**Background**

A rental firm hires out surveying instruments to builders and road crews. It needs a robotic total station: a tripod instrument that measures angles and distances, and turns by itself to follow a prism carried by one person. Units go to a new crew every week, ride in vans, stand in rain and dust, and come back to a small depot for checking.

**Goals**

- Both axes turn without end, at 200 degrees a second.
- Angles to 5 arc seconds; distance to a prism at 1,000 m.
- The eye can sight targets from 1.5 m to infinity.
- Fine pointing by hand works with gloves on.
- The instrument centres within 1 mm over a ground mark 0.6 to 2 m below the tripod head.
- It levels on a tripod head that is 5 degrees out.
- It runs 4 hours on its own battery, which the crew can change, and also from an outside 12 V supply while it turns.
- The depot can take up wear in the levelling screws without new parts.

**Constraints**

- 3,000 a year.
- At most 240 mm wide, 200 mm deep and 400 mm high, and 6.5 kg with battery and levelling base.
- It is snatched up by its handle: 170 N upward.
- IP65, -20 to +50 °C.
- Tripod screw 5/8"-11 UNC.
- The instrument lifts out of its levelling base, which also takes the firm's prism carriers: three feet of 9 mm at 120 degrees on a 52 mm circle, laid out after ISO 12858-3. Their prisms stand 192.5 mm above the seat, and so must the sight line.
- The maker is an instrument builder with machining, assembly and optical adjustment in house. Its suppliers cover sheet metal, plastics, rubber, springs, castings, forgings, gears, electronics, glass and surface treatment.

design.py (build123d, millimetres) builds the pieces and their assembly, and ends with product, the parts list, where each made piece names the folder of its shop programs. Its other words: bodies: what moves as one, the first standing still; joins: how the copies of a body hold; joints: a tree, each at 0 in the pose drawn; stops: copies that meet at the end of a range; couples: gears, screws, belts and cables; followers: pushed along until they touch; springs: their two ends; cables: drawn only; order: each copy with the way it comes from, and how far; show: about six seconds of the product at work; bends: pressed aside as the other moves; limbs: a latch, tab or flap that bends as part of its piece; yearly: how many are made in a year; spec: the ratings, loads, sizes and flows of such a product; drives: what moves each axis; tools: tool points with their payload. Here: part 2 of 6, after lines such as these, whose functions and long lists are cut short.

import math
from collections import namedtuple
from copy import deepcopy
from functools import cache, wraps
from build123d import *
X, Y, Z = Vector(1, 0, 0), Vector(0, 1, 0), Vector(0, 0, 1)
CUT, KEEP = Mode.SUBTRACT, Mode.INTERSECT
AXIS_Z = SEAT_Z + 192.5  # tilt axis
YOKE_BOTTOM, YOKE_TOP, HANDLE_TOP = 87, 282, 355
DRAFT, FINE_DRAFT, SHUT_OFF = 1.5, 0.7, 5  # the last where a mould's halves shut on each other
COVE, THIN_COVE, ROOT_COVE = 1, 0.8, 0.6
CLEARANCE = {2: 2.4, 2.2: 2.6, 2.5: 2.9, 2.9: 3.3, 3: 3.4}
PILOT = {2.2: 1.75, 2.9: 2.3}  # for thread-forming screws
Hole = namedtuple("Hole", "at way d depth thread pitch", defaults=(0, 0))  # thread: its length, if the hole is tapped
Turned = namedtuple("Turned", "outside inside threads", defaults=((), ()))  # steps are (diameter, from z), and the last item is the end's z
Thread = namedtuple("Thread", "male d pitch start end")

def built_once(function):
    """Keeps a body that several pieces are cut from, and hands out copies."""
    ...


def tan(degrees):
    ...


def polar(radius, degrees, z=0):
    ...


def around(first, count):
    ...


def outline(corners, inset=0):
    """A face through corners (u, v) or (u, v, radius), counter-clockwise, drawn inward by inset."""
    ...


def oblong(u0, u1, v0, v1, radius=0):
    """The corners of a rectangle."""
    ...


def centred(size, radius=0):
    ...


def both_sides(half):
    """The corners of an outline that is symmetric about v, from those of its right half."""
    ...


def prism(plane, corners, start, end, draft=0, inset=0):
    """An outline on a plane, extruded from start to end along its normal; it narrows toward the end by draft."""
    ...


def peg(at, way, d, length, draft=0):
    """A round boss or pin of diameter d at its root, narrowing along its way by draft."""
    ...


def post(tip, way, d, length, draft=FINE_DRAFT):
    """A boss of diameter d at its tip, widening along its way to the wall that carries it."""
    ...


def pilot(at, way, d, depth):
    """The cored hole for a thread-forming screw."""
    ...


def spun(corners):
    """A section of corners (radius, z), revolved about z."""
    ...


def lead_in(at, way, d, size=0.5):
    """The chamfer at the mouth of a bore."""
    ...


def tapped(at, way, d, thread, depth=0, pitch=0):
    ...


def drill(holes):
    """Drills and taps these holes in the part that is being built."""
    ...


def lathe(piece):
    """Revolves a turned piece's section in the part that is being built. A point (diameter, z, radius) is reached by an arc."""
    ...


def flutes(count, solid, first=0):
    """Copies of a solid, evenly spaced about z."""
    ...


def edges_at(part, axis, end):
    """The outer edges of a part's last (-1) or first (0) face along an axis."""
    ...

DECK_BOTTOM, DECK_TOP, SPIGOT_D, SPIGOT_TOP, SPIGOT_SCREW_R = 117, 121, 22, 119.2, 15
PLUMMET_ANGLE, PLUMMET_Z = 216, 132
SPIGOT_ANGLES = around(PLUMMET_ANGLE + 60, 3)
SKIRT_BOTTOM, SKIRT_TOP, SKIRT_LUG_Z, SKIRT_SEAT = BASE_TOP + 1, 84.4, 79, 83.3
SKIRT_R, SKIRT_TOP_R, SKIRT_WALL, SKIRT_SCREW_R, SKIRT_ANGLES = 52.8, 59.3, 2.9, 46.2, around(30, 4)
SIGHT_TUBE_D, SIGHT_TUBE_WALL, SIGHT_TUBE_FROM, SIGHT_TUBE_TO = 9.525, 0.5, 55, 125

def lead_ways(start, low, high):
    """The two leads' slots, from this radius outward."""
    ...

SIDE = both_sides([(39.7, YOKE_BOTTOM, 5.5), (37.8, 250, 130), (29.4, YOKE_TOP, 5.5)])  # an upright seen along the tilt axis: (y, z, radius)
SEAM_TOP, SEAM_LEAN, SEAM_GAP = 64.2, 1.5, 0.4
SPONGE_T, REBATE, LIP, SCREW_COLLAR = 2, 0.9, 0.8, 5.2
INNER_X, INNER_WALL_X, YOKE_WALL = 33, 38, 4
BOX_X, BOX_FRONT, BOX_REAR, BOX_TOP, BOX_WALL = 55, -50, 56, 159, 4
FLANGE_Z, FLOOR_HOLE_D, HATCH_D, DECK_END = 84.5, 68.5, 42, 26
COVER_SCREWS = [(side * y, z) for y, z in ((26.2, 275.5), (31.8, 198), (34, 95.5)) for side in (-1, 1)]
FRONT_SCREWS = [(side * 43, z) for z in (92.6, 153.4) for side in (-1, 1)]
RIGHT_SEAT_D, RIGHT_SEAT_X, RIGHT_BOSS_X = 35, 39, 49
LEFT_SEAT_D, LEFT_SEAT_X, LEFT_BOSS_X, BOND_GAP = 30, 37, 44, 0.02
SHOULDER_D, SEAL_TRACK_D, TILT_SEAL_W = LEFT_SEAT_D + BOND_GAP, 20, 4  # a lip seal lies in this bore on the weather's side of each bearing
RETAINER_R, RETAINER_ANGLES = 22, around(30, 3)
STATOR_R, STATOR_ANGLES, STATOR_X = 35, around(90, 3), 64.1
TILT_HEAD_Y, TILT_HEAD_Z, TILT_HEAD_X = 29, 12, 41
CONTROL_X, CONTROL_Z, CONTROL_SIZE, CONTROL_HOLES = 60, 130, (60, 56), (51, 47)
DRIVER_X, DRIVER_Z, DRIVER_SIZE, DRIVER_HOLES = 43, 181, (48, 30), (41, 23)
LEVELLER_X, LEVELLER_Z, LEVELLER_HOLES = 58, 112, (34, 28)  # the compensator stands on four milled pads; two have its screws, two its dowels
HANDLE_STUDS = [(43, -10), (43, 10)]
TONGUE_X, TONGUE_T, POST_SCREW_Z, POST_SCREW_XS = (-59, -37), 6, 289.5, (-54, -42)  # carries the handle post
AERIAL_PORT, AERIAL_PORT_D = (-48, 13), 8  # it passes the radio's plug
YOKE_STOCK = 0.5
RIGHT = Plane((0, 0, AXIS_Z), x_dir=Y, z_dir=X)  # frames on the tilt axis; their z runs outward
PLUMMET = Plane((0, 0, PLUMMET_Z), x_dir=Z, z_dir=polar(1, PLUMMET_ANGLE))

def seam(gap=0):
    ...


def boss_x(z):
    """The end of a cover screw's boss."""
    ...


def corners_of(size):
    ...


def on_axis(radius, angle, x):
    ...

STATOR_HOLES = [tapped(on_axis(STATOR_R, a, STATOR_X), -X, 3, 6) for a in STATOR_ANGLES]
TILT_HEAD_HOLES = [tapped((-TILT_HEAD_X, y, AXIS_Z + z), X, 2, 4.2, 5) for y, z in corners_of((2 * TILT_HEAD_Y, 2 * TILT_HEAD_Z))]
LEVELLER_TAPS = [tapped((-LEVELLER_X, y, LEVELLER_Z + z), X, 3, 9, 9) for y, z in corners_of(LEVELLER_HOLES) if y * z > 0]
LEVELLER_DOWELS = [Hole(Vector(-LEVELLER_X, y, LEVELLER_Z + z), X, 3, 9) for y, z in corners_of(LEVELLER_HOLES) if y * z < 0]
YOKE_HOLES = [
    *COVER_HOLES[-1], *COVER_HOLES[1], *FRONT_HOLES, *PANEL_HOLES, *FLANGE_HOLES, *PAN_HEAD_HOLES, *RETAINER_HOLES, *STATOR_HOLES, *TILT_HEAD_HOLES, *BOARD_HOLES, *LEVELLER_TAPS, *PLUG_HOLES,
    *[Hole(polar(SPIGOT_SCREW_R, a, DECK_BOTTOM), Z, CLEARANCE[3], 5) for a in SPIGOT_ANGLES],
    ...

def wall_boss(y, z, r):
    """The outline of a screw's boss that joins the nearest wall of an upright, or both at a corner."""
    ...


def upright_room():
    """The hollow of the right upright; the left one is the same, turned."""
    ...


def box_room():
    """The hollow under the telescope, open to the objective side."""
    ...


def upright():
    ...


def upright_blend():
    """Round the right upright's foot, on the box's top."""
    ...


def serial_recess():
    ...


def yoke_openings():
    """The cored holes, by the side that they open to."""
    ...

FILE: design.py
@built_once
def yoke_casting():
    flange = [(0, SKIRT_SEAT), (SKIRT_TOP_R - SKIRT_WALL - 0.5, SKIRT_SEAT), (SKIRT_TOP_R - SKIRT_WALL - 0.3, FLANGE_Z), (SKIRT_TOP_R + 0.3, FLANGE_Z), (SKIRT_TOP_R + 0.4, YOKE_BOTTOM), (0, YOKE_BOTTOM)]
    slopes = [(BOX_FRONT - 12, SKIRT_SEAT), (BOX_REAR + 12, SKIRT_SEAT), (BOX_REAR + 12, YOKE_BOTTOM - 0.3), (BOX_REAR, YOKE_BOTTOM), (BOX_FRONT, YOKE_BOTTOM), (BOX_FRONT - 12, YOKE_BOTTOM - 0.3)]
    with BuildPart() as yoke:
        add([*flutes(2, upright()), *flutes(2, upright_blend())])
        add(serial_recess(), mode=CUT)
        add(prism(Plane.XZ, both_sides([(BOX_X + 0.5, YOKE_BOTTOM), (BOX_X - 0.4, BOX_TOP, 2)]), -BOX_REAR, -BOX_FRONT))
        add(spun(flange) & prism(Plane.YZ, slopes, -70, 70))
        pads = [prism(Plane.XY, oblong(SKIRT_SCREW_R - 3.2, 60, -3.1, 3.1, 3), SKIRT_SEAT - 1, YOKE_BOTTOM + 1, -3).rotate(Axis.Z, a) for a in SKIRT_ANGLES]
        coring = peg((0, 0, SKIRT_SEAT), Z, 2 * SKIRT_TOP_R - 10, YOKE_BOTTOM - SKIRT_SEAT, 3) & prism(Plane.XY, oblong(-60, 60, BOX_FRONT + 3, 60), SKIRT_SEAT, YOKE_BOTTOM, 3)
        add(coring - pads - post((0, 0, SKIRT_SEAT), Z, 78, 5, 3), mode=CUT)  # it leaves the skirt's pads and the seal's track
        stator_bosses = [prism(Plane.YZ, wall_boss(round(hole.at.Y, 3), hole.at.Z, 2.9), STATOR_X, 30, -FINE_DRAFT) for hole in STATOR_HOLES]
        add([upright_room() - stator_bosses, upright_room().rotate(Axis.Z, 180), box_room()], mode=CUT)
        # bearing bosses
        add(post(on_axis(0, 0, RIGHT_BOSS_X + YOKE_STOCK), -X, RIGHT_SEAT_D + 8, 14, 2))
        add(post(on_axis(0, 0, -LEFT_BOSS_X), X, LEFT_SEAT_D + 8, 8, 2))
        add([post(on_axis(RETAINER_R, a, RIGHT_BOSS_X + YOKE_STOCK), -X, 6.5, 14, 2) for a in RETAINER_ANGLES])
        # posts for the heads, boards and compensator
        add([prism(RIGHT, oblong(20, STATOR_R - 1, -1.8, 1.8), INNER_WALL_X - 1, RIGHT_BOSS_X - 3, 2).rotate(Axis(RIGHT.origin, X), a) for a in STATOR_ANGLES])  # ribs
        add([post((-TILT_HEAD_X - YOKE_STOCK, y, AXIS_Z + z), X, 5, 4.5, 3) for y, z in corners_of((2 * TILT_HEAD_Y, 2 * TILT_HEAD_Z))])
        add([post((CONTROL_X, y, CONTROL_Z + z), -X, 6, 6, 3) for y, z in corners_of(CONTROL_HOLES)])
        add([post((DRIVER_X, y, DRIVER_Z + z), -X, 6, 6, 3) for y, z in corners_of(DRIVER_HOLES)])
        add([post((-LEVELLER_X - YOKE_STOCK, y, LEVELLER_Z + z), X, 8, 4.5, 3) for y, z in corners_of(LEVELLER_HOLES)])
        add([post((x + 4, y, YOKE_TOP - 5.5), -X, 6.6, 10, 2) for x, y in HANDLE_STUDS])
        # square ends for the cover screws' bosses
        for side in (-1, 1):
            add([peg((side * boss_x(z), y, z), X * side, 7, 2) for y, z in COVER_SCREWS], mode=CUT)
        add(prism(Plane.XY, oblong(*TONGUE_X, -TONGUE_T / 2 + 0.05, TONGUE_T / 2 - 0.05, 1), YOKE_TOP - 1, POST_SCREW_Z + 4.5, 1))
        add([tool for tools in yoke_openings().values() for tool in tools], mode=CUT)
    return yoke.part


def make_yoke():
    with BuildPart() as yoke:
        add(yoke_casting())
        add([peg((0, 0, DECK_BOTTOM), -Z, 40, 3), peg((0, 0, DECK_TOP), Z, 40, 3), peg((0, 0, DECK_BOTTOM), Z, SPIGOT_D, 5), peg((0, 0, BOX_TOP), -Z, HATCH_D, 6)], mode=CUT)
        add([peg(on_axis(0, 0, RIGHT_BOSS_X), X, 54, 2), peg(on_axis(0, 0, RIGHT_SEAT_X), X, RIGHT_SEAT_D, 12), peg(on_axis(0, 0, 30), X, SHOULDER_D, 12),
             peg(on_axis(0, 0, -30), -X, SHOULDER_D, 16)], mode=CUT)
        add([lead_in(Z * DECK_BOTTOM, Z, SPIGOT_D), lead_in(Z * DECK_TOP, -Z, SPIGOT_D), lead_in(on_axis(0, 0, RIGHT_BOSS_X), -X, RIGHT_SEAT_D), lead_in(on_axis(0, 0, -LEFT_BOSS_X), X, LEFT_SEAT_D)], mode=CUT)
        add([*[peg(hole.at, -X, 6, 1) for hole in TILT_HEAD_HOLES], *[peg(hole.at, -X, 9, 1) for hole in LEVELLER_TAPS + LEVELLER_DOWELS]], mode=CUT)
        add(peg(PLUMMET.from_local_coords((0, 0, 54)), PLUMMET.z_dir, PLUMMET_HOLE, 30), mode=CUT)
        drill([*YOKE_HOLES, *LEVELLER_DOWELS])
    return yoke.part


def make_deck_cap():
    r = HATCH_D / 2
    with BuildPart() as cap:
        add(spun([(r - 1.7, -3), (r - 0.4, -3), (r - 0.15, -2.3), (r - 0.15, 0), (27, 0), (26.95, 1), (0, 1.2), (0, -0.4), (r - 1.8, -0.4)]))
    return cap.part


# ---------------------------------------------------------------- Optical plummet
PRELOAD_D, PRELOAD_L, PRELOAD_GAP = 3, 4, 0.165  # the plungers of the plummet's and the telescope's focusing slides, and how far their balls stand out
PLUMMET_D, PLUMMET_THREAD, PLUMMET_SHOULDER, PLUMMET_END = 14, 12, 11, 95.7
PLUMMET_HOLE = PLUMMET_D + 0.3  # in the yoke; sealant fills the gap
HEAD_FLANGE_TOP, HEAD_TOP, HEAD_BORE, HEAD_SPIGOT = DECK_TOP + 3, 140, 14.5, SPIGOT_TOP + 0.3
LEAD_NOTCH_R, LEAD_NOTCH_TOP = 5.5, 125.5  # the head goes on over the leads that come up the pan shaft
# The prism stands on the head's floor, square to the pan axis, and is cemented with its other face against the tube's end, which clocks it
PLUMMET_PRISM = 10
PLUMMET_FLOOR, PLUMMET_START = PLUMMET_Z - PLUMMET_PRISM / 2, PLUMMET_PRISM / 2
PLUMMET_HEAD = Turned(((SPIGOT_D - 0.03, HEAD_SPIGOT), (38, DECK_TOP), (2 * PLUMMET_SHOULDER, HEAD_FLANGE_TOP), HEAD_TOP),
                      ((SIGHT_TUBE_D + 0.025, HEAD_SPIGOT), (8.5, SIGHT_TUBE_TO), (HEAD_BORE, PLUMMET_FLOOR), HEAD_TOP))
PLUMMET_HEAD_HOLES = [*[Hole(polar(SPIGOT_SCREW_R, a, HEAD_FLANGE_TOP), -Z, CLEARANCE[3], 4) for a in SPIGOT_ANGLES],
                      tapped(polar(PLUMMET_SHOULDER, PLUMMET_ANGLE, PLUMMET_Z), -polar(1, PLUMMET_ANGLE), PLUMMET_THREAD, 8.4, 9.6, 0.75)]
PLUMMET_RING_AT, PLUMMET_EYE_AT, PLUMMET_BORE, GRIP_SEAT_D, PLUMMET_COLLAR = 96, 107, 7, 15.85, 20
# The objective (f 45) is cemented on a step in the tube's bore. It forms the ground's image on the reticle, which the draw tube carries out by 4.5 for 0.5 m; the eyepiece (f 15) gives 3 x.
# The draw tube doesn't turn: it slides in a reamed bore, a dowel in its keyway is its stop both ways, and a plunger takes up its play.
# The ring turns a captive nut that only pushes it along. Four screws set the reticle on the pan axis, and lie open at near focus
PLUMMET_OBJECTIVE_D, PLUMMET_OBJECTIVE_AT, PLUMMET_RETICLE_AT, PLUMMET_LENS_AT, EYE_NUT_THREAD, EYE_PITCH = 8, 55, 101.5, 114.5, 12, 0.75
DRAW_D, DRAW_FROM, DRAW_TRAVEL, DRAW_THREAD, DRAW_PITCH, DRAW_KEY_AT, DRAW_KEY_R, DRAW_KEY_W = 10, 60, 4.5, 13, 1, 87, 4, 2.05
DRAW_NUT_FROM, DRAW_NUT_TO, DRAW_NUT_GROOVE, DRAW_NUT_GROOVE_D, MARK_D, MARK_T = 90, 106.5, (92, 94.1), 14.6, 7, 4
PLUMMET_TUBE = Turned(((PLUMMET_THREAD, PLUMMET_START), (10.8, 9.7), (PLUMMET_D, PLUMMET_SHOULDER), (PLUMMET_COLLAR, 84), PLUMMET_END), ((PLUMMET_BORE, PLUMMET_START), (16, DRAW_NUT_FROM), PLUMMET_END),
                      [Thread(True, PLUMMET_THREAD, 0.75, PLUMMET_START, 9.7)])
PLUMMET_LENS_SEAT = Hole(Z * DRAW_NUT_FROM, -Z, PLUMMET_OBJECTIVE_D, DRAW_NUT_FROM - PLUMMET_OBJECTIVE_AT)
PLUMMET_TUBE_HOLES = [tapped(polar(PLUMMET_COLLAR / 2, a, sum(DRAW_NUT_GROOVE) / 2), -polar(1, a), 2, 3, 3) for a in (150, 210)]  # from below
PLUMMET_TUBE_FITS = [Hole(Z * DRAW_NUT_FROM, -Z, DRAW_D, DRAW_NUT_FROM - DRAW_FROM + 1), *[Hole(Vector(0, side * PLUMMET_COLLAR / 2, DRAW_KEY_AT), -Y * side, d, 6.5) for side, d in ((1, 2), (-1, PRELOAD_D))]]
DRAW_TUBE = Turned(((DRAW_D - 0.03, DRAW_FROM), (DRAW_THREAD, 92), (11, 98), (DRAW_THREAD, 105.3), (10.8, DRAW_NUT_TO), (EYE_NUT_THREAD, 107.8), 112.5), ((6, DRAW_FROM), (7.6, PLUMMET_RETICLE_AT), 112.5),
                   [Thread(True, DRAW_THREAD, DRAW_PITCH, 92, 98), Thread(True, EYE_NUT_THREAD, EYE_PITCH, 107.8, 112.5)])
DRAW_TUBE_HOLES = [tapped(polar(5.5, a, PLUMMET_RETICLE_AT + 2.2), -polar(1, a), 2, 2.5, 2.5) for a in around(0, 4)]
PLUMMET_NUT = Turned(((GRIP_SEAT_D, DRAW_NUT_FROM), (DRAW_NUT_GROOVE_D, DRAW_NUT_GROOVE[0]), (GRIP_SEAT_D, DRAW_NUT_GROOVE[1]), DRAW_NUT_TO),
                     ((DRAW_THREAD, DRAW_NUT_FROM), (DRAW_THREAD + 0.6, PLUMMET_RETICLE_AT), DRAW_NUT_TO), [Thread(False, DRAW_THREAD, DRAW_PITCH, DRAW_NUT_FROM, PLUMMET_RETICLE_AT)])
EYE_NUT = Turned(((GRIP_SEAT_D, PLUMMET_EYE_AT), PLUMMET_LENS_AT), ((EYE_NUT_THREAD, PLUMMET_EYE_AT), PLUMMET_LENS_AT), [Thread(False, EYE_NUT_THREAD, EYE_PITCH, PLUMMET_EYE_AT, PLUMMET_LENS_AT)])


def make_plummet_head():
    with BuildPart() as head:
        lathe(PLUMMET_HEAD)
        add(lead_ways(LEAD_NOTCH_R, HEAD_SPIGOT, LEAD_NOTCH_TOP), mode=CUT)
        drill(PLUMMET_HEAD_HOLES)
    return head.part


def make_plummet_tube():
    with BuildPart() as tube:
        lathe(PLUMMET_TUBE)
        drill([*PLUMMET_TUBE_FITS, PLUMMET_LENS_SEAT, *PLUMMET_TUBE_HOLES])
    return tube.part


def make_draw_tube():
    half = DRAW_KEY_W / 2
    with BuildPart() as tube:
        lathe(DRAW_TUBE)
        add(prism(Plane.XZ, oblong(-half, half, DRAW_KEY_AT - DRAW_TRAVEL - half, DRAW_KEY_AT + half, half), -DRAW_D, 0.1 - DRAW_KEY_R), mode=CUT)
        drill(DRAW_TUBE_HOLES)
    return tube.part


def make_plummet_nut():
    with BuildPart() as nut:
        lathe(PLUMMET_NUT)
    return nut.part


def make_eye_nut():
    with BuildPart() as nut:
        lathe(EYE_NUT)
    return nut.part


def grooves(count, r, start, end, width=1, deep=0.4):
    """Grip grooves along a drafted barrel of radius r."""
    return flutes(count, prism(Plane.XY, both_sides([(width / 2 - 0.2, r - deep), (width / 2 + 0.1, r + 1)]), start, end, -0.8), 90 + 180 / count)


def make_plummet_ring():
    with BuildPart() as ring:
        add(spun([(8.15, 0), (10, 0), (10.2, 7), (12.6, 6), (12.9, 0), (15, 0), (14.9, 6.5, 2), (11.5, 10.5, 1), (8, 10.5), (8, 7.5)]))
        add(grooves(16, 15, -1, 9, 1.6, 0.5), mode=CUT)
    return ring.part


def make_plummet_eyepiece():
    with BuildPart() as ring:
        add(spun([(8.15, 0), (9.5, 0), (9.6, 3), (10.8, 3), (10.65, 14, 1.5), (4.6, 14), (3.2, 12.2), (3.2, 11.8), (7, 11.8), (7.1, 10), (8, 10), (8, 7)]))
        add(grooves(14, 10.8, 2, 15), mode=CUT)
    return ring.part


# ---------------------------------------------------------------- Side covers: drawn as the right one; the left one is turned about z
CROWN_X, CROWN_Z, CROWN_ACROSS, CROWN_ALONG = 100.2, 75, 95, 2200
COVER_WALL, COVER_EDGE, COVER_RISE, WELL_D, WELL_FLOOR = 2.6, 3.5, 1.8, 6.2, 2.6
DIAL_ZS, DIAL_XS, DIAL_D, DIAL_H, DIAL_RIBS = (173.5, 116.5), (100, 101.3), 40, 9.6, 30
DIAL_COLLAR = [(20.5, -6), (23, -6), (22, 0, 0.5), (20.8, 0)]  # the panel rises round each dial: (radius, height)
DIAL_WELL_D, DIAL_SEAT = 17, 8  # the encoder's seat lies this far under the dial
TRIGGER_AT, TRIGGER_SIZE, TRIGGER_TOP = (-23.5, 145), (12, 19), 99.6
POWER_AT, POWER_D, POWER_TOP = (24, 148), 7, 95.6
KEY_BOARD_X, KEY_BOARD_Z, KEY_BOARD_SIZE, KEY_BOARD_HOLES = 88.5, 145, (64, 40), (42, 32)  # its face toward the keys; a screw above and below each key keeps the key's rim squeezed
BADGE_Z, BADGE_D = 258.5, 26.5
BAND = both_sides([(18.9, 80), (18.6, 100), (23.5, 107, 12), (23.5, 183, 12), (18, 190), (14.6, 290)])
BAND_SINK, BAND_PROUD = 0.9, 0.9
DOOR_X, DOOR_WALL, DOOR_SPLIT, DOOR_TOP, DOOR_GAP = 82, 2, 193.6, 271, 0.3  # the sockets under the port hatch are sealed ones
DOORS = {"battery": (DOOR_SPLIT + 0.2, DOOR_TOP - DOOR_GAP, 227.5), "port": (YOKE_BOTTOM - 5, DOOR_SPLIT - 0.2, 157.5)}  # from z, to z, latch and hinge z
HINGE_Y, KNUCKLE_D, KNUCKLE_L, LUG_L, HINGE_PIN_D = -41.6, 5, 10, 4, 2
HINGE_X = DOOR_X + DOOR_GAP
LATCH_H, LATCH_W, LATCH_Y, LATCH_ROOT, LATCH_BEND, LATCH_T, LATCH_GAP = 18, 12, 26.9, 87, 70, 1.4, 2.2
CATCH_Y = LATCH_Y + 2 * LATCH_T + LATCH_GAP  # the outer face of the latch's free leg
LEDGE_X, LEDGE_END = HINGE_X + DOOR_WALL, 35  # the door bears on the latch's heel by two ledges, one on each side of the leg
BATTERY, BATTERY_X, BATTERY_Z = (39, 40, 70), 51.5, 232.2  # four 18650 cells, two deep
DOOR_RISE = {"battery": 3, "port": 0}  # the battery's door stands proud of the cover, to make room for the cells
BATTERY_PLAN = [(u * BATTERY[1] / 2, v * BATTERY[2] / 2, r) for u, v, r in ((-1, -1, 3), (1, -1, 3), (1, 1, 10), (-1, 1, 3))]  # the large corner keys it
DOOR_SEAL, DOOR_SEAL_T, DOOR_SEAL_SINK = oblong(-25.4, 25.4, DOOR_SPLIT + 0.2, DOOR_TOP - 0.2, 1), 2, 1  # sponge round the battery's well; the door's rim and two ribs squeeze it by 0.7, less 0.1 that the latch gives
DOOR_RIB_Y = 24.2
CONTACT_Z, CONTACT_SIZE, CONTACT_YS = BATTERY_Z - 30, (16, 6), (-4.5, 0, 4.5)
PORTS = {"USB A": (-8, 172, 15, 8), "USB mini-B": (12, 172, 10, 6)}  # y, z and the sizes of the cut-out
PIN_LENGTH = KNUCKLE_L + 2 * LUG_L


@built_once
def crown(offset=0):
    """All that lies under the side covers' crown."""
    r, half = CROWN_ACROSS + offset, 50

    def section(z):
        tip = CROWN_X + offset - (z - CROWN_Z) ** 2 / (2 * CROWN_ALONG)
        edge = tip - r + math.sqrt(r * r - half * half)
        a, b, c, d = Vector(half, -half, z), Vector(edge, -half, z), Vector(edge, half, z), Vector(half, half, z)
        return Wire([Edge.make_line(a, b), Edge.make_three_point_arc(b, (tip, 0, z), c), Edge.make_line(c, d), Edge.make_line(d, a)])

    return Solid.make_loft([section(CROWN_Z * k) for k in (1, 2, 3, 4)])


@built_once
def cover_body(inset=0, raised=0):
    with BuildPart() as body:
        far = [(y, z + COVER_RISE * (z == YOKE_BOTTOM), r) for y, z, r in SIDE]
        loft([Plane.YZ.offset(62) * outline(SIDE, inset), Plane.YZ.offset(104) * outline(far, inset + 42 * tan(DRAFT))], ruled=True)
        add(crown(raised - inset), mode=KEEP)
        fillet(edges_at(body, Axis.X, -1), COVER_EDGE - inset)
    return body.part


def screw_wells(floor=WELL_FLOOR):
    """Bosses and wells of a side cover's screws."""
    bosses = [peg((boss_x(z) + SEAM_GAP, y, z), X, WELL_D + 2.9, 40, -0.6) & cover_body(1) for y, z in COVER_SCREWS]
    bosses += [peg((boss_x(z) + SEAM_GAP, y, z - 2.5), X, WELL_D + 2, 40, -0.6) & cover_body(1) for y, z in COVER_SCREWS if z < YOKE_BOTTOM + 10]  # joined to the floor
    wells = [tool for y, z in COVER_SCREWS for tool in (post((boss_x(z) + SEAM_GAP + floor, y, z), X, WELL_D - 0.4, 40, 0.6), peg((62, y, z), X, CLEARANCE[2.5], 15))]
    return bosses, wells


def gasket_rebate():
    """Cuts the gasket's rebate in the side cover that is being built, and leaves the screws' collars."""
    add(cover_body(LIP) & prism(seam(), oblong(-50, 50, 70, 300), -1, SEAM_GAP + REBATE), mode=CUT)
    add([post((boss_x(z), y, z), X, SCREW_COLLAR, 2, 3) for y, z in COVER_SCREWS])


def band(inset=0):
    """The dial panel's outline, scalloped round the two keys."""
    with BuildSketch() as face:
        add(outline(BAND, inset))
        with Locations(TRIGGER_AT):
            SlotOverall(TRIGGER_SIZE[1] + 6 + 2 * inset, TRIGGER_SIZE[0] + 6 + 2 * inset, rotation=90, mode=CUT)
        with Locations((POWER_AT[0], TRIGGER_AT[1])):
            SlotOverall(19 + 2 * inset, 13 + 2 * inset, rotation=90, mode=CUT)
    return face.face()


def key_outline(size, grow=0):
    return oblong(-size[0] / 2 - grow, size[0] / 2 + grow, -size[1] / 2 - grow, size[1] / 2 + grow, size[0] / 2 - 0.3 + grow)


def at_key(place):
    return Plane((0, *place), x_dir=Y, z_dir=X)


KEYS_ON_COVER = ((TRIGGER_AT, TRIGGER_SIZE), (POWER_AT, (POWER_D, POWER_D)))
# Every key hangs over its switch on a thin web, in a mat that is clamped on the board: 0.25 of free travel, and about 2.5 N with the switch's 1.5
SWITCH_H, KEY_FREE, KEY_WEB_T, KEY_WEB_W, KEY_RIM, MAT_SQUEEZE = 1.6, 0.25, 0.5, 1.3, 2.5, 0.45
KEY_GAP = SWITCH_H + KEY_FREE + MAT_SQUEEZE
MAT_T = KEY_GAP + KEY_WEB_T
KEY_FOOT_X = KEY_BOARD_X - MAT_SQUEEZE  # of a key's rim before the board squeezes it


@built_once
def right_cover_room():
    with BuildPart() as room:
        add(cover_body(COVER_WALL))
        add(screw_wells()[0], mode=CUT)
        add([post((x - DIAL_SEAT - 2, 0, z), X, DIAL_WELL_D + 3.6, 12, 1) for x, z in zip(DIAL_XS, DIAL_ZS)], mode=CUT)
        add([prism(at_key(place), key_outline(size, KEY_RIM + 0.5), 99, KEY_FOOT_X + MAT_T, 1) for place, size in KEYS_ON_COVER], mode=CUT)
        for y, z in corners_of(KEY_BOARD_HOLES):
            add(post((KEY_BOARD_X, y, KEY_BOARD_Z + z), X, 4.8, 12), mode=CUT)
            add(peg((KEY_BOARD_X - 1, y, KEY_BOARD_Z + z), X, PILOT[2.2], 6.5))
    return room.part


def make_right_cover():
    with BuildPart() as cover:
        add(cover_body())
        split(bisect_by=seam(SEAM_GAP))
        add(prism(Plane.YZ, band(-0.1), 80, 105) - crown(-BAND_SINK), mode=CUT)
        add(right_cover_room(), mode=CUT)
        gasket_rebate()
        add(screw_wells()[1], mode=CUT)
        for x, z in zip(DIAL_XS, DIAL_ZS):
            add([post((x - DIAL_SEAT, 0, z), X, DIAL_WELL_D, 12, 1), peg((80, 0, z), X, 7.2, 20)], mode=CUT)
        add([prism(at_key(place), key_outline(size, 0.45), 103, 85, 0.8) for place, size in KEYS_ON_COVER], mode=CUT)
        add(prism(at_key((POWER_AT[0], TRIGGER_AT[1])), key_outline((11, 17)), 99, 90, 8) - crown(-1.2), mode=CUT)  # finger dishes
        add(prism(at_key(TRIGGER_AT), key_outline(TRIGGER_SIZE, 2.2), 99, 90, 8) - crown(-0.7), mode=CUT)
    return cover.part


def make_dial_panel():
    with BuildPart() as panel:
        add(cover_body(0, BAND_PROUD))
        add(prism(Plane.YZ, band(), 80, 105), mode=KEEP)
        add(crown(-BAND_SINK), mode=CUT)
        add([spun(DIAL_COLLAR).moved(at_key((0, z)).offset(x).location) - crown() for x, z in zip(DIAL_XS, DIAL_ZS)])
        add([peg((90, 0, z), X, DIAL_WELL_D + 1, 15) for z in DIAL_ZS], mode=CUT)
        marks = [peg((85, 0, BADGE_Z), X, BADGE_D, 20), peg((85, 0, AXIS_Z), X, 2.4, 20)]  # the badge's recess; the mark of the tilt axis
        marks += [prism(Plane.YZ, oblong(side * 6 - 3, side * 6 + 3, AXIS_Z - 0.5, AXIS_Z + 0.5), 85, 105) for side in (-1, 1)]
        marks += [prism(at_key((0, TRIGGER_AT[1] + step)), oblong(-0.9, 0.9, -2, 2, 0.8), 85, 105) for step in (-5, 0, 5)]
        add([mark - crown(BAND_PROUD - 0.4) for mark in marks], mode=CUT)
        add(prism(at_key((0, TRIGGER_AT[1])), oblong(-0.8, 0.8, -1.9, 1.9, 0.7), 101, 95, 2) - crown(BAND_PROUD - 0.8), mode=CUT)  # the middle one is deeper
    return panel.part


DIAL_SCREW_Z, DIAL_BOSS_R, DIAL_FLAT = 3.3, 7.8, 1.5  # a set screw bears on the shaft's flat; its key goes through the rim
DIAL_HOLES = [Hole(Vector(DIAL_D / 2 + 0.3, 0, DIAL_SCREW_Z), -X, CLEARANCE[3], 4), tapped((DIAL_BOSS_R, 0, DIAL_SCREW_Z), -X, 3, 6.5, 6.5)]


@built_once
def jog_dial_moulding():
    r, shaft = DIAL_D / 2, 3
    with BuildPart() as dial:
        add(spun([(r - 2, 0), (r, 0), (r - 0.15, 6.2, 0.8), (13, DIAL_H - 0.7), (12.5, DIAL_H - 1), (6, DIAL_H - 0.2, 30), (0, DIAL_H), (0, DIAL_H - 2), (12.6, DIAL_H - 3), (r - 2.15, 4.8, COVE)]))
        rib = prism(Plane.XZ, [(13, DIAL_H - 1.5), (r - 0.5, 5), (r + 0.05, 5), (r, 6.9, 0.6), (13.2, DIAL_H + 0.1, 0.4)], -0.5, 0.5)
        add(flutes(DIAL_RIBS, rib))
        add(flutes(DIAL_RIBS, prism(Plane.XY, oblong(r - 1, r + 0.3, -0.55, 0.55), 0, 5.5, 1)))
        add(post((0, 0, -3), Z, 9.4, DIAL_H + 1.5))
        add(prism(Plane.XY, oblong(0, DIAL_BOSS_R, -3, 3, 1), 0.3, DIAL_H - 1.5, -FINE_DRAFT))
        bore = Face(Wire.make_circle(shaft + 0.05)) - outline(oblong(DIAL_FLAT + 0.05, 4, -4, 4))  # 6 mm D shaft
        add([prism(Plane.XY, bore, 1, 6), post((0, 0, 1), -Z, 6.2, 4, FINE_DRAFT)], mode=CUT)
    return dial.part


def make_jog_dial():
    with BuildPart() as dial:
        add(jog_dial_moulding())
        drill(DIAL_HOLES)
    return dial.part


def rubber_key(size, top):
    """A key on its web, in a rim that the board clamps against the cover."""
    with BuildPart() as key:
        add(prism(Plane.XY, key_outline(size), 0, top, 0.5))
        fillet(edges_at(key, Axis.Z, -1), min(size[0] / 4, 2))
        add(prism(Plane.XY, key_outline(size, KEY_RIM), 0, MAT_T))
        add(prism(Plane.XY, key_outline(size, KEY_WEB_W), 0, KEY_GAP), mode=CUT)
    return key.part


def make_trigger_key():
    top = TRIGGER_TOP - KEY_FOOT_X
    with BuildPart() as key:
        add(rubber_key(TRIGGER_SIZE, top))
        dimples = [(u, (k - (count - 1) / 2) * 2.4, top - 0.25) for u, count in ((-3, 6), (0, 7), (3, 6)) for k in range(count)]
        add([Solid.make_sphere(0.7).moved(Location(at)) for at in dimples])
    return key.part


def make_power_key():
    return rubber_key((POWER_D, POWER_D), POWER_TOP - KEY_FOOT_X)


def battery_well(grow=0, draft=0.6):
    well = prism(Plane((0, 0, BATTERY_Z), x_dir=Y, z_dir=X), BATTERY_PLAN, 95, BATTERY_X - grow, draft, inset=-0.9 - grow)
    return well.fillet(COVE + grow, edges_at(well, Axis.X, 0))


def door_zone(low, high, x, inset=0):
    return prism(Plane.YZ, oblong(-50, 50, low, high), x, 110, 1, inset=inset)


def door_recess(sink=0):
    return prism(Plane.YZ, oblong(-50, 50, 70, DOOR_TOP + 0.5), 110, DOOR_X - sink, 1, inset=-sink)


def latch_slot(z):
    return prism(Plane.YZ, oblong(LATCH_Y - 0.6, CATCH_Y + 0.15, z - LATCH_W / 2 - 0.5, z + LATCH_W / 2 + 0.5), 70, DOOR_X + 1)


@built_once
def left_cover_room():
    with BuildPart() as room:
        add(cover_body(COVER_WALL))
        add([door_recess(DOOR_WALL), battery_well(DOOR_WALL)], mode=CUT)
        deck = room.faces().filter_by(Axis.X).sort_by(SortBy.AREA).filter_by_position(Axis.X, DOOR_X - DOOR_WALL - 0.1, DOOR_X)[-1]
        fillet(deck.inner_wires()[0].edges(), COVE)
        fillet(deck.outer_wire().edges().sort_by(Axis.Z)[:-1], ROOT_COVE)  # it leaves the latch cups their seats
        add(screw_wells()[0], mode=CUT)
    return room.part


LEFT_COVER_HOLES = [Hole(Vector(HINGE_X, HINGE_Y, z + side * (PIN_LENGTH / 2 + 0.3)), -Z * side, HINGE_PIN_D, PIN_LENGTH + 0.8) for (_, _, z), side in zip(DOORS.values(), (1, -1))]

@built_once
def left_cover_moulding():
    with BuildPart() as cover:
        add(cover_body())
        add(door_recess(), mode=CUT)
        lug = [(60, HINGE_Y - KNUCKLE_D / 2 - 0.5), (HINGE_X + KNUCKLE_D / 2, HINGE_Y - KNUCKLE_D / 2, 2.4), (HINGE_X + KNUCKLE_D / 2, HINGE_Y + KNUCKLE_D / 2, 2.4), (DOOR_X - 1, HINGE_Y + 3),
               (DOOR_X - 1, -36), (60, -36.5)]
        for _, _, z in DOORS.values():
            for side in (-1, 1):
                middle = z + side * (KNUCKLE_L + LUG_L + 0.4) / 2
                add(prism(Plane.XY, lug, middle - 4, middle + 4) & prism(Plane.YZ, oblong(-50, -30, middle - LUG_L / 2, middle + LUG_L / 2), 60, 90, 0.6))
        split(bisect_by=seam(SEAM_GAP))
        add(left_cover_room(), mode=CUT)
        gasket_rebate()
        add(battery_well(DOOR_WALL) & prism(Plane.YZ, oblong(-30, 30, 180, 280), 40, DOOR_X - 0.5))
        add([battery_well(), prism(Plane.YZ, DOOR_SEAL, DOOR_X, DOOR_X - DOOR_SEAL_SINK, 3)], mode=CUT)
        add(screw_wells()[1], mode=CUT)
        add([latch_slot(z) for _, _, z in DOORS.values()], mode=CUT)
        add([prism(Plane.YZ, oblong(y - w / 2, y + w / 2, z - h / 2, z + h / 2), 70, 90) for y, z, w, h in PORTS.values()], mode=CUT)
        add(prism(Plane.YZ, oblong(-CONTACT_SIZE[0] / 2, CONTACT_SIZE[0] / 2, CONTACT_Z - CONTACT_SIZE[1] / 2, CONTACT_Z + CONTACT_SIZE[1] / 2), 45, 55), mode=CUT)
    return cover.part


def make_left_cover():
    with BuildPart() as cover:
        add(left_cover_moulding())
        drill(LEFT_COVER_HOLES)
    return cover.part


def latch_notch(z):
    """For the thumb piece; it leaves the two ledges."""
    with BuildPart() as notch:
        add(prism(Plane.YZ, oblong(LATCH_Y + 0.05, 45, z - LATCH_H / 2 - 0.5, z + LATCH_H / 2 + 0.5), HINGE_X, 105, -0.6))
        for low, high in ((z - LATCH_H, z - LATCH_W / 2 - 0.3), (z + LATCH_W / 2 + 0.3, z + LATCH_H)):
            add(prism(Plane.YZ, oblong(LATCH_Y - 1, LEDGE_END, low, high), HINGE_X - 1, LEDGE_X, 0.6), mode=CUT)
    return notch.part


def latch_window(z):
    """Under the wall that carries the latch; its edge leans, for the mould's halves shut there."""
    edge = LATCH_Y + 0.1
    corners = [(HINGE_X - 1, LATCH_Y - 3), (LATCH_ROOT, LATCH_Y - 3), (LATCH_ROOT, edge), (HINGE_X - 1, edge + (LATCH_ROOT - HINGE_X + 1) * tan(SHUT_OFF))]
    return prism(Plane.XY, corners, z - LATCH_H, z + LATCH_H)


def door_room(name):
    low, high, _ = DOORS[name]
    with BuildPart() as room:
        add(cover_body(DOOR_WALL, DOOR_RISE[name]) & door_zone(low, high, DOOR_X - 1, 1.8))
        for end in (0, -1) if name == "battery" else (-1,):
            fillet(edges_at(room, Axis.Z, end).sort_by(Axis.X)[1:], COVE)
        if name == "battery":
            add([prism(Plane.YZ, oblong(side * DOOR_RIB_Y - 0.7, side * DOOR_RIB_Y + 0.7, low, high), DOOR_X - 1, 96, -0.6) for side in (-1, 1)], mode=CUT)  # ribs that press the gasket
            flanks = [face for face in room.faces() if abs(abs(face.center().Y) - DOOR_RIB_Y) < 1 and abs(face.normal_at().Y) > 0.9]
            fillet([edge for face in flanks for edge in face.edges().sort_by(Axis.X)[1:]], ROOT_COVE)
    return room.part


@built_once
def door_moulding(name):
    low, high, z = DOORS[name]
    with BuildPart() as door:
        add(cover_body(0, DOOR_RISE[name]))
        add(door_zone(low, high, HINGE_X), mode=KEEP)
        if DOOR_RISE[name]:
            for end in (0, -1):
                fillet(edges_at(door, Axis.Z, end).sort_by(Axis.X)[1:], COVE)  # its proud ends
        arm = [(HINGE_X - KNUCKLE_D / 2, HINGE_Y - KNUCKLE_D / 2 + 0.1, 2.4), (HINGE_X + KNUCKLE_D / 2, HINGE_Y - KNUCKLE_D / 2 + 0.1, 2.4), (HINGE_X + 3.6, -35.5), (HINGE_X, -35.5),
               (HINGE_X, HINGE_Y + 2.5), (HINGE_X - KNUCKLE_D / 2, HINGE_Y + 2.3, 1.5)]
        add(prism(Plane.XY, arm, z - KNUCKLE_L, z + KNUCKLE_L) & prism(Plane.YZ, oblong(-50, -30, z - KNUCKLE_L / 2, z + KNUCKLE_L / 2), 78, 90, 0.6))
        add(door_room(name), mode=CUT)
        walls = prism(Plane.YZ, oblong(LATCH_Y - 1.95, 45, z - LATCH_H / 2 - 2.3, z + LATCH_H / 2 + 2.3), HINGE_X, 96, -0.6)  # round the notch; the inner one carries the latch
        add((walls - latch_window(z)) & cover_body(0.5, DOOR_RISE[name]))
        add(latch_notch(z), mode=CUT)
    return door.part


def door_holes(name):
    return [Hole(Vector(HINGE_X, HINGE_Y, DOORS[name][2] + KNUCKLE_L / 2), -Z, HINGE_PIN_D + 0.1, KNUCKLE_L + 1)]


def door(name):
    with BuildPart() as part:
        add(door_moulding(name))
        drill(door_holes(name))
    return part.part


def make_battery_door():
    return door("battery")


def make_port_hatch():
    return door("port")


BARB_X, BEND_R = DOOR_X - DOOR_WALL - 0.05, LATCH_GAP / 2
HAIRPIN = [(LATCH_BEND - BEND_R - LATCH_T, LATCH_Y, BEND_R + LATCH_T - 0.3), (90, LATCH_Y), (90, LATCH_Y + LATCH_T), (LATCH_BEND - BEND_R, LATCH_Y + LATCH_T, BEND_R - 0.1),
           (LATCH_BEND - BEND_R, CATCH_Y - LATCH_T, BEND_R - 0.1), (LATCH_ROOT, CATCH_Y - LATCH_T), (LATCH_ROOT, CATCH_Y), (BARB_X, CATCH_Y), (BARB_X, CATCH_Y + 0.9),
           (BARB_X - 0.6, CATCH_Y + 0.9), (BARB_X - 3, CATCH_Y), (LATCH_BEND - BEND_R - LATCH_T, CATCH_Y, BEND_R + LATCH_T - 0.3)]
THUMB_PIECE = [(86, CATCH_Y - LATCH_T), (89.2, CATCH_Y - LATCH_T, 0.5), (87.5, 38.8, 1.5), (DOOR_X + 0.6, 39.4, 0.6), (DOOR_X + 0.6, 37.6), (86, 37.2, 0.6), (86.4, CATCH_Y + 1.6, 0.4),
               (LEDGE_X, CATCH_Y + 1.2), (LEDGE_X, CATCH_Y - 0.1)]  # its heel lies over the barb


def make_door_latch():
    """A barb catches under the cover's deck, and a heel over it holds the door's ledges: the door's pull goes straight through 4 mm of the leg. The hairpin is only its spring."""
    with BuildPart() as latch:
        add(prism(Plane.XY, HAIRPIN, 0, LATCH_W / 2, 0.55))
        add(prism(Plane.XY, THUMB_PIECE, 0, LATCH_H / 2 - 0.5, 0.55))
        mirror(about=Plane.XY)
    return latch.part


CUP, CUP_FLOOR, CUP_WALL = oblong(LATCH_Y - 0.6, CATCH_Y + 1.2, -LATCH_W / 2 - 0.8, LATCH_W / 2 + 0.8, 0.4), LATCH_BEND - 2.9, 1.2


def make_latch_cup():
    """Bonded under the deck, it keeps the rain that passes a latch out of the upright."""
    with BuildPart() as cup:
        add(prism(Plane.YZ, CUP, DOOR_X - DOOR_WALL, CUP_FLOOR - CUP_WALL, FINE_DRAFT, inset=-CUP_WALL))
        add(prism(Plane.YZ, CUP, DOOR_X - DOOR_WALL, CUP_FLOOR, FINE_DRAFT), mode=CUT)
    return cup.part


def make_door_gasket():
    with BuildPart() as gasket:
        with BuildSketch():
            add(outline(DOOR_SEAL, 0.1))
            add(outline(BATTERY_PLAN, -1.3).moved(Pos(0, BATTERY_Z)), mode=CUT)
        extrude(amount=DOOR_SEAL_T)
    return gasket.part


def make_side_gasket():
    rim = [(y, z + 0.4 * (z == YOKE_BOTTOM), r) for y, z, r in SIDE]
    with BuildPart() as gasket:
        with BuildSketch():
            add(outline(rim, LIP + 0.3))
            add(outline(rim, 3.6), mode=CUT)
            with Locations(*COVER_SCREWS):
                Circle(4.7)
            add(outline(rim, LIP + 0.3), mode=KEEP)
            with Locations(*COVER_SCREWS):
                Circle(SCREW_COLLAR / 2 + 0.15, mode=CUT)
        extrude(amount=SPONGE_T)
    return gasket.part


# ---------------------------------------------------------------- Front cover, under the objective: drawn on the box's rear face
FRONT = Plane((0, BOX_REAR + SEAM_GAP, 0), x_dir=-X, z_dir=Y)
FRONT_OUTLINE = oblong(-BOX_X + 0.6, BOX_X - 0.6, YOKE_BOTTOM + 0.6, BOX_TOP - 0.6, 5)
FRONT_RIM, FRONT_H, FRONT_WALL, FRONT_Z, FRONT_WELL = 6, 11.5, 2.4, 123, 2.6
FRONT_ROOF = [(FRONT_Z - 38, -9), (FRONT_Z + 38, -9), (FRONT_Z + 38, FRONT_RIM), (FRONT_Z + 19, FRONT_H, 20), (FRONT_Z - 19, FRONT_H, 20), (FRONT_Z - 38, FRONT_RIM)]
FRONT_DENT, FRONT_DENT_FLOOR, NAME_PLATE = [(38, -10, 3), (62, -25), (62, 25), (38, 10, 3)], 8, (50, 19)


@built_once
def front_body(inset=0):
    with BuildPart() as body:
        add(prism(Plane.XY, FRONT_OUTLINE, -inset, FRONT_H + 1, DRAFT, inset=inset))
        add(prism(Plane.YZ, FRONT_ROOF, -BOX_X, BOX_X, inset=inset), mode=KEEP)
        if not inset:
            roof = Shell([face for face in body.faces() if face.normal_at().Z > 0.5])
            fillet([edge for edge in roof.edges() if sum(edge in face.edges() for face in roof.faces()) == 1], 2)
        dent = prism(Plane.XY, FRONT_DENT, FRONT_DENT_FLOOR - inset, FRONT_H + 1, -30, inset=-0.6 * inset)
        add([side.moved(Pos(0, FRONT_Z)) for side in flutes(2, dent)], mode=CUT)
    return body.part


def make_front_cover():
    with BuildPart() as cover:
        add(front_body())
        add(front_body(FRONT_WALL), mode=CUT)
        add([peg((x, z, 0), Z, 9, FRONT_H, -1) & front_body(1) for x, z in FRONT_SCREWS])
        add(prism(Plane.XY, FRONT_OUTLINE, 0, REBATE, 3, inset=LIP), mode=CUT)
        add([post((x, z, -SEAM_GAP), Z, SCREW_COLLAR, 2, 3) for x, z in FRONT_SCREWS])
        add([tool for x, z in FRONT_SCREWS for tool in (post((x, z, FRONT_WELL), Z, 5.6, 9, 1), peg((x, z, -1), Z, CLEARANCE[2.5], 5))], mode=CUT)
        add(prism(Plane.XY, centred(NAME_PLATE, 1.5), FRONT_H - 0.8, FRONT_H + 1, -30).moved(Pos(0, FRONT_Z)), mode=CUT)  # the name plate's recess
        for x, z in corners_of(DRIVER_HOLES):
            add(post((x, FRONT_Z + z, 0), Z, 4.8, FRONT_H - 1.5))
            add(peg((x, FRONT_Z + z, 0), Z, PILOT[2.2], 8), mode=CUT)
    return cover.part


def make_front_gasket():
    with BuildPart() as gasket:
        with BuildSketch():
            add(outline(FRONT_OUTLINE, LIP + 0.1))
            add(outline(FRONT_OUTLINE, 3.4), mode=CUT)
            with Locations(*FRONT_SCREWS):
                RectangleRounded(9, 8, 2)
                Circle(SCREW_COLLAR / 2 + 0.15, mode=CUT)
        extrude(amount=SPONGE_T)
    return gasket.part


# ---------------------------------------------------------------- Handle: a fixed post on the left, and a grip with the right leg that slides off
LEG_BOTTOM, LEG_WALL, LEG_SEAM, LEG_LEAN = 282.8, 2.2, 64, 2.7
LEG_SIDE = both_sides([(28, LEG_BOTTOM, 4.4), (9.6, HANDLE_TOP, 9.4)])  # (y, z, radius)
POST_CAP_SIDE = both_sides([(27.8, YOKE_TOP + 0.4), LEG_SIDE[1]])  # the fixed post's cap stands square on the cover, and leaves room for the vestiges of their gates
LEG_CROWN = [(274, 91.2, 36, 8.5), (297, 87.6, 30, 8.5), (320, 83.6, 24, 8.5), (340, 78.8, 19, 8), (358, 69.5, 17, 8)]  # z, crest x, half width, sag
LEG_BAND = both_sides([(14.2, LEG_BOTTOM - 1), (6.6, 336.5)])
LEG_SLOT_Z, LEG_SLOT_W, LEG_SLOT_X, CAP_SCREWS, CAP_FLOOR = 343.5, 14, 71, [(4.5, 303), (-3.6, 323)], 2
GRIP_Z, GRIP_D, GRIP_BORE, GRIP_FROM, GRIP_TO, LEG_X = 343, 23.6, 19, -30, 53.5, 54.5
POST_X, GRIP_SEAT_X, GRIP_COLLAR_D = -32, -31, 25.6  # the catch pin's flange on the post's collar is the handle's only stop
BUTTON_X, BUTTON_Z, BUTTON_SIZE, BUTTON_T, BUTTON_TRAVEL = -44, 345.5, (12, 4.6), 3, 1.8
BUTTON_BACK, BUTTON_END, BUTTON_TOP = 7.9, 5.6, 349.5  # its head begins, and its plate ends, this far from the middle
CATCH_D, CATCH_GROOVE, CATCH_GROOVE_W, GUIDE_GAP = 8, 5.6, BUTTON_T + 1, BUTTON_T + 0.4  # with the ribs' draft, the button's plate has 0.3 a side
SPRING_Z, SPRING_FOOT, SPRING_SEAT, SPRING_ROOM = 339.5, 3.8, 11, 3.6
POST_PINS, POST_PIN_D = [(-53.5, 346), (-40, 303)], 2.5  # they locate the post's halves on each other
RADIO_BOX, RADIO_Y, RADIO_CAP_Y = oblong(-59, -36, 305, 346, 3), 23, 28
POST_SCREWS = [*[(x, POST_SCREW_Z) for x in POST_SCREW_XS], (-50.5, 326)]
STUD_HEAD_Z, RADIO_LEAD, RADIO_LEAD_D, RADIO_SEAL_Y = 285.8, (-48, 314), 1.6, 15.5  # the post is open to the weather, and the radio's box is sealed from it

HANDLE_STUD = Turned(((3, YOKE_TOP - 4.6), (2.3, YOKE_TOP - 1.1), (9, YOKE_TOP), (5, LEG_BOTTOM + 0.45), (9, STUD_HEAD_Z), STUD_HEAD_Z + 1.8), (), [Thread(True, 3, 0.5, YOKE_TOP - 4.6, YOKE_TOP - 1.1)])
HANDLE_STUD_HOLES = [Hole(Vector(2.5, 0, STUD_HEAD_Z - 1.3), -X, 1.5, 6)]  # for a tommy bar
CATCH_PIN = Turned([(4.6, -49.2), (CATCH_D, -47), (CATCH_D, BUTTON_X - CATCH_GROOVE_W / 2), (CATCH_GROOVE, BUTTON_X - CATCH_GROOVE_W / 2), (CATCH_GROOVE, BUTTON_X + CATCH_GROOVE_W / 2),
                    (CATCH_D, BUTTON_X + CATCH_GROOVE_W / 2), (CATCH_D, GRIP_SEAT_X + 0.05), (22, GRIP_SEAT_X + 0.05), (22, GRIP_FROM), (GRIP_BORE - 0.2, GRIP_FROM), (GRIP_BORE - 0.2, -22.5),
                    (GRIP_BORE - 1.2, -22)], (), [])
CATCH_PIN_HOLES = [tapped((0, 0, -22), -Z, 5, 8.5, 10.5)]
GRIP_PLUG = Turned(((GRIP_BORE - 0.2, GRIP_TO - 8), (22, GRIP_TO), (9, LEG_X), LEG_X + LEG_WALL))  # its boss goes through the leg's wall, and takes the tie rod's pull
GRIP_PLUG_HOLES = [Hole(Z * (LEG_X + LEG_WALL), -Z, 5.5, 13)]
GRIP_SECTION = [tuple(polar(GRIP_D / 2 - (0.35 if k % 4 in (1, 2) else 0), 45 * (k // 4) + (0, 2, 17, 19)[k % 4]))[:2] for k in range(32)]


def leg_seam_x(z):
    return LEG_SEAM - (z - LEG_BOTTOM) * tan(LEG_LEAN)


def leg_seam(gap=0):
    return Plane((LEG_SEAM + gap, 0, LEG_BOTTOM), x_dir=Y, z_dir=(1, 0, tan(LEG_LEAN)))


@built_once
def leg_crown(offset=0):
    """All that lies under a leg cap's crown."""
    def section(z, crest, half, sag):
        a, b, c, d = Vector(50, -half, z), Vector(crest + offset - sag, -half, z), Vector(crest + offset - sag, half, z), Vector(50, half, z)
        return Wire([Edge.make_line(a, b), Edge.make_three_point_arc(b, (crest + offset, 0, z), c), Edge.make_line(c, d), Edge.make_line(d, a)])

    return Solid.make_loft([section(*row) for row in LEG_CROWN])


@built_once
def leg_cap_body(on_post, inset=0):
    with BuildPart() as body:
        add(prism(Plane.YZ, POST_CAP_SIDE if on_post else LEG_SIDE, 58, 93, DRAFT, inset=inset))
        add(leg_crown(-inset), mode=KEEP)
        if not inset:
            fillet(edges_at(body, Axis.X, -1).sort_by(Axis.Z)[on_post:], 2.2)
    return body.part


def leg_slot(grow=0):
    return prism(Plane.YZ, oblong(-LEG_SLOT_W / 2, LEG_SLOT_W / 2, LEG_SLOT_Z - 2, LEG_SLOT_Z + 2), 85, LEG_SLOT_X - grow, 1, inset=-grow)


@built_once
def leg_cap_room(on_post):
    with BuildPart() as room:
        add(leg_cap_body(on_post, LEG_WALL + 0.2))
        fillet(room.edges() - edges_at(room, Axis.X, 0) if on_post else edges_at(room, Axis.X, -1), COVE)
        add([post((57, y, z), X, 8.2, 35, 0.6) for y, z in CAP_SCREWS], mode=CUT)
        if not on_post:
            add(prism(Plane.YZ, oblong(-20, 20, LEG_SLOT_Z - 4, LEG_SLOT_Z + 4), 85, LEG_SLOT_X - 2, 1), mode=CUT)
    return room.part


def leg_cap(on_post):
    with BuildPart() as cap:
        add(leg_cap_body(on_post))
        split(bisect_by=leg_seam(0.15))
        add(prism(Plane.YZ, LEG_BAND, 70, 95, inset=-0.1) - leg_crown(-BAND_SINK), mode=CUT)
        add(leg_cap_room(on_post), mode=CUT)
        add([tool for y, z in CAP_SCREWS for tool in (post((leg_seam_x(z) + CAP_FLOOR, y, z), X, 5, 30, 0.6), peg((60, y, z), X, CLEARANCE[2.2], 8))], mode=CUT)
        if not on_post:
            add(leg_slot(), mode=CUT)
    return cap.part


def make_leg_cap():
    return leg_cap(False)


def make_post_cap():
    return leg_cap(True)


def make_leg_panel():
    """It hides the cap's screws."""
    with BuildPart() as panel:
        add(prism(Plane.YZ, both_sides([(14, LEG_BOTTOM + 0.9), LEG_BAND[1]]), 70, 95))
        add(leg_crown(0.5), mode=KEEP)
        add(leg_crown(-BAND_SINK), mode=CUT)
    return panel.part


LEG_FRONT = [(35, 270), (75, 270), (75, 365), (LEG_X, 365), (LEG_X, 303, 9), (39, 297.6, 3), (35, 288, 3)]  # the right leg seen from the eyepiece: (x, z, radius)


@built_once
def leg_body(inset=0):
    with BuildPart() as body:
        add(prism(Plane.YZ, LEG_SIDE, 66, 33, DRAFT, inset=inset))
        add(prism(Plane.XZ, LEG_FRONT, -35, 35, inset=inset), mode=KEEP)
        inner = [edge for face in body.faces() if face.normal_at().X < -0.2 for edge in face.edges()]
        fillet([edge for edge in inner if inner.count(edge) == 1], 0.7 if inset else 1.2)
    return body.part


@built_once
def handle_leg_room():
    with BuildPart() as room:
        add(leg_body(LEG_WALL))
        for y, z in CAP_SCREWS:
            add(post((67, y, z), -X, 4.8, 14), mode=CUT)
            add(peg((67, y, z), -X, PILOT[2.2], 67 - leg_seam_x(z) + 5.3))
    return room.part


def stud_slots():
    """They open toward the studs, and have 0.2 a side where these stand."""
    return [slot for x, y in HANDLE_STUDS for slot in (prism(Plane.YZ, oblong(y - 2.4, y + 2.4, YOKE_TOP, STUD_HEAD_Z + 1), x + 3.6, 34, -SHUT_OFF),
                                                       prism(Plane.YZ, oblong(y - 4.8, y + 4.8, STUD_HEAD_Z - 0.05, STUD_HEAD_Z + 2.3), 39, 34, -0.6))]


def make_handle_leg():
    with BuildPart() as leg:
        add(leg_body())
        split(bisect_by=leg_seam(), keep=Keep.BOTTOM)
        add(handle_leg_room(), mode=CUT)
        add([peg((LEG_X, 0, GRIP_Z), X, 9.1, LEG_WALL), *stud_slots()], mode=CUT)
    return leg.part


def make_grip():
    with BuildPart() as grip:
        with BuildSketch():
            add(outline(GRIP_SECTION))
            Circle(GRIP_BORE / 2, mode=CUT)
        extrude(amount=GRIP_TO - GRIP_FROM)
    return grip.part


def make_grip_plug():
    with BuildPart() as plug:
        lathe(GRIP_PLUG)
        drill(GRIP_PLUG_HOLES)
    return plug.part


def make_catch_pin():
    with BuildPart() as pin:
        lathe(CATCH_PIN)
        drill(CATCH_PIN_HOLES)
    return pin.part


def make_handle_stud():
    with BuildPart() as stud:
        lathe(HANDLE_STUD)
        drill(HANDLE_STUD_HOLES)
    return stud.part


POST_FRONT = [(-LEG_SEAM, YOKE_TOP + 0.05), (POST_X, YOKE_TOP + 0.05), (POST_X, 360), (-LEG_SEAM + 77 * tan(LEG_LEAN), 360)]


@built_once
def post_body(side, inset=0):
    """The half toward the eyepiece (side -1) or the objective (1)."""
    profile = both_sides([(28.2, YOKE_TOP - 1), LEG_SIDE[1]])
    with BuildPart() as body:
        add(prism(Plane.XZ, POST_FRONT, side * bool(inset), -side * 32, 0.6, inset=inset))
        add(prism(Plane.YZ, profile, -70, -25, inset=inset), mode=KEEP)
        if not inset:
            fillet([e for e in edges_at(body, Axis.X, -1) if abs(e.center().Y) > 0.5 and e.center().Z > YOKE_TOP + 1], 2.5)
    return body.part


def grip_collar(side):
    r = GRIP_COLLAR_D / 2
    with BuildPart() as collar:
        add(spun([(0, POST_X - 5), (r - 4, POST_X - 5), (r, POST_X - 1, 1), (r, POST_X + 2), (0, POST_X + 2)]).moved(Plane((0, 0, GRIP_Z), z_dir=X).location))
        add(prism(Plane.XZ, oblong(POST_X - 8, GRIP_SEAT_X, GRIP_Z - 20, GRIP_Z + 20), 0, -side * 20, 0.6), mode=KEEP)
    return collar.part


def post_pads(side):
    """Pads for the cap's screws, which the cap's turn about z brings to -y."""
    return [(-y, z) for y, z in CAP_SCREWS if -y * side > 0]


@built_once
def post_room(side):
    way = Y * side
    with BuildPart() as room:
        add(post_body(side, LEG_WALL))
        fillet(room.edges() - edges_at(room, Axis.Y, 0 if side > 0 else -1), COVE)
        for x, z in POST_SCREWS:
            start = TONGUE_T / 2 * (z == POST_SCREW_Z)
            add(post((x, side * start, z), way, 9.4 if side > 0 else 6, 30, 0.6), mode=CUT)
            if side < 0:
                add(pilot((x, 1 - start, z), way, 2.9, 12.5))
        add([prism(Plane.XZ, oblong(-66, -58.2, z - 3, z + 3), -side * 30, side, 0.6) for _, z in post_pads(side)], mode=CUT)
        add([prism(Plane.XZ, oblong(x, x + 2, 334, 356), -side * 16, side, 0.6) for x in (BUTTON_X + GUIDE_GAP / 2, BUTTON_X - GUIDE_GAP / 2 - 2)], mode=CUT)  # they guide the button's plate
        add(prism(Plane.XZ, oblong(BUTTON_X - 3, BUTTON_X + 3, 334, 336.05), -side * 16, side, 0.6), mode=CUT)
        add([post((x, 0, z), way, POST_PIN_D + (2.6 if side > 0 else 1), 30, 0.6) for x, z in POST_PINS], mode=CUT)
        if side > 0:
            add([prism(Plane.XZ, oblong(x - 3, x + 3, YOKE_TOP, POST_SCREW_Z), -TONGUE_T / 2, -30, -0.6) for x in POST_SCREW_XS], mode=CUT)  # joins the lower bosses to the floor
            add(prism(Plane.XZ, oblong(BUTTON_X - 3, BUTTON_X + 3, 335, 344), -SPRING_SEAT, -16), mode=CUT)  # the spring's seat
            add(post((RADIO_LEAD[0], RADIO_SEAL_Y - 1, RADIO_LEAD[1]), Y, AERIAL_PORT_D + 4, 10, 1), mode=CUT)  # for the lead's seal
            add([prism(Plane.XZ, oblong(BUTTON_X - 3, BUTTON_X + 3, *z), 1.5 - SPRING_SEAT, -SPRING_SEAT - 1) for z in ((335, SPRING_Z - SPRING_ROOM / 2), (SPRING_Z + SPRING_ROOM / 2, 344))], mode=CUT)  # they locate the spring
            add(prism(Plane.XZ, oblong(BUTTON_X - 3, BUTTON_X + 3, 344, 356), -BUTTON_END - BUTTON_TRAVEL - 0.08, -16, -0.6), mode=CUT)  # the button's stop
    return room.part


def post_holes(side):
    return [Hole(Vector(-leg_seam_x(z), y, z), X, PILOT[2.2], 7) for y, z in post_pads(side)]


def button_outline(grow=0):
    w, h = BUTTON_SIZE
    return oblong(BUTTON_X - w / 2 - grow, BUTTON_X + w / 2 + grow, BUTTON_Z - h / 2 - grow, BUTTON_Z + h / 2 + grow, h / 2 - 0.2 + grow)


BUTTON_DISH = Plane((0, -28.2 + (BUTTON_Z - YOKE_TOP + 1) * 18.6 / 74, BUTTON_Z - 0.3), x_dir=X, z_dir=(0, -1, 18.6 / 74))


def post_openings(side):
    """For the catch pin and the yoke's tongue; for the button in front, the radio's lead behind."""
    x, end = AERIAL_PORT[0], AERIAL_PORT[1] + 2.5
    mouth = 2.2 + end * tan(SHUT_OFF)
    lead = prism(Plane.XY, [(x - mouth, 0), (x + mouth, 0), (x + 2.2, end, 2), (x - 2.2, end, 2)], YOKE_TOP - 2, YOKE_TOP + 2.6)
    tongue = prism(Plane.XZ, oblong(TONGUE_X[0] - 0.3, TONGUE_X[1] + 0.3, YOKE_TOP - 2, YOKE_TOP + 2.6), -side * TONGUE_T / 2, 0, -SHUT_OFF)
    return [peg((-50, 0, GRIP_Z), X, CATCH_D + 0.5, 20), tongue, lead if side > 0 else prism(Plane.XZ, button_outline(0.25), 15.5, -1, -0.6)]


def radio_room():
    with BuildPart() as room:
        add(prism(Plane.XZ, RADIO_BOX, -RADIO_Y - 1, -4, 0.6, inset=LEG_WALL))
        add(post_body(1), mode=CUT)
        fillet(edges_at(room, Axis.Y, 0), ROOT_COVE)
    return room.part
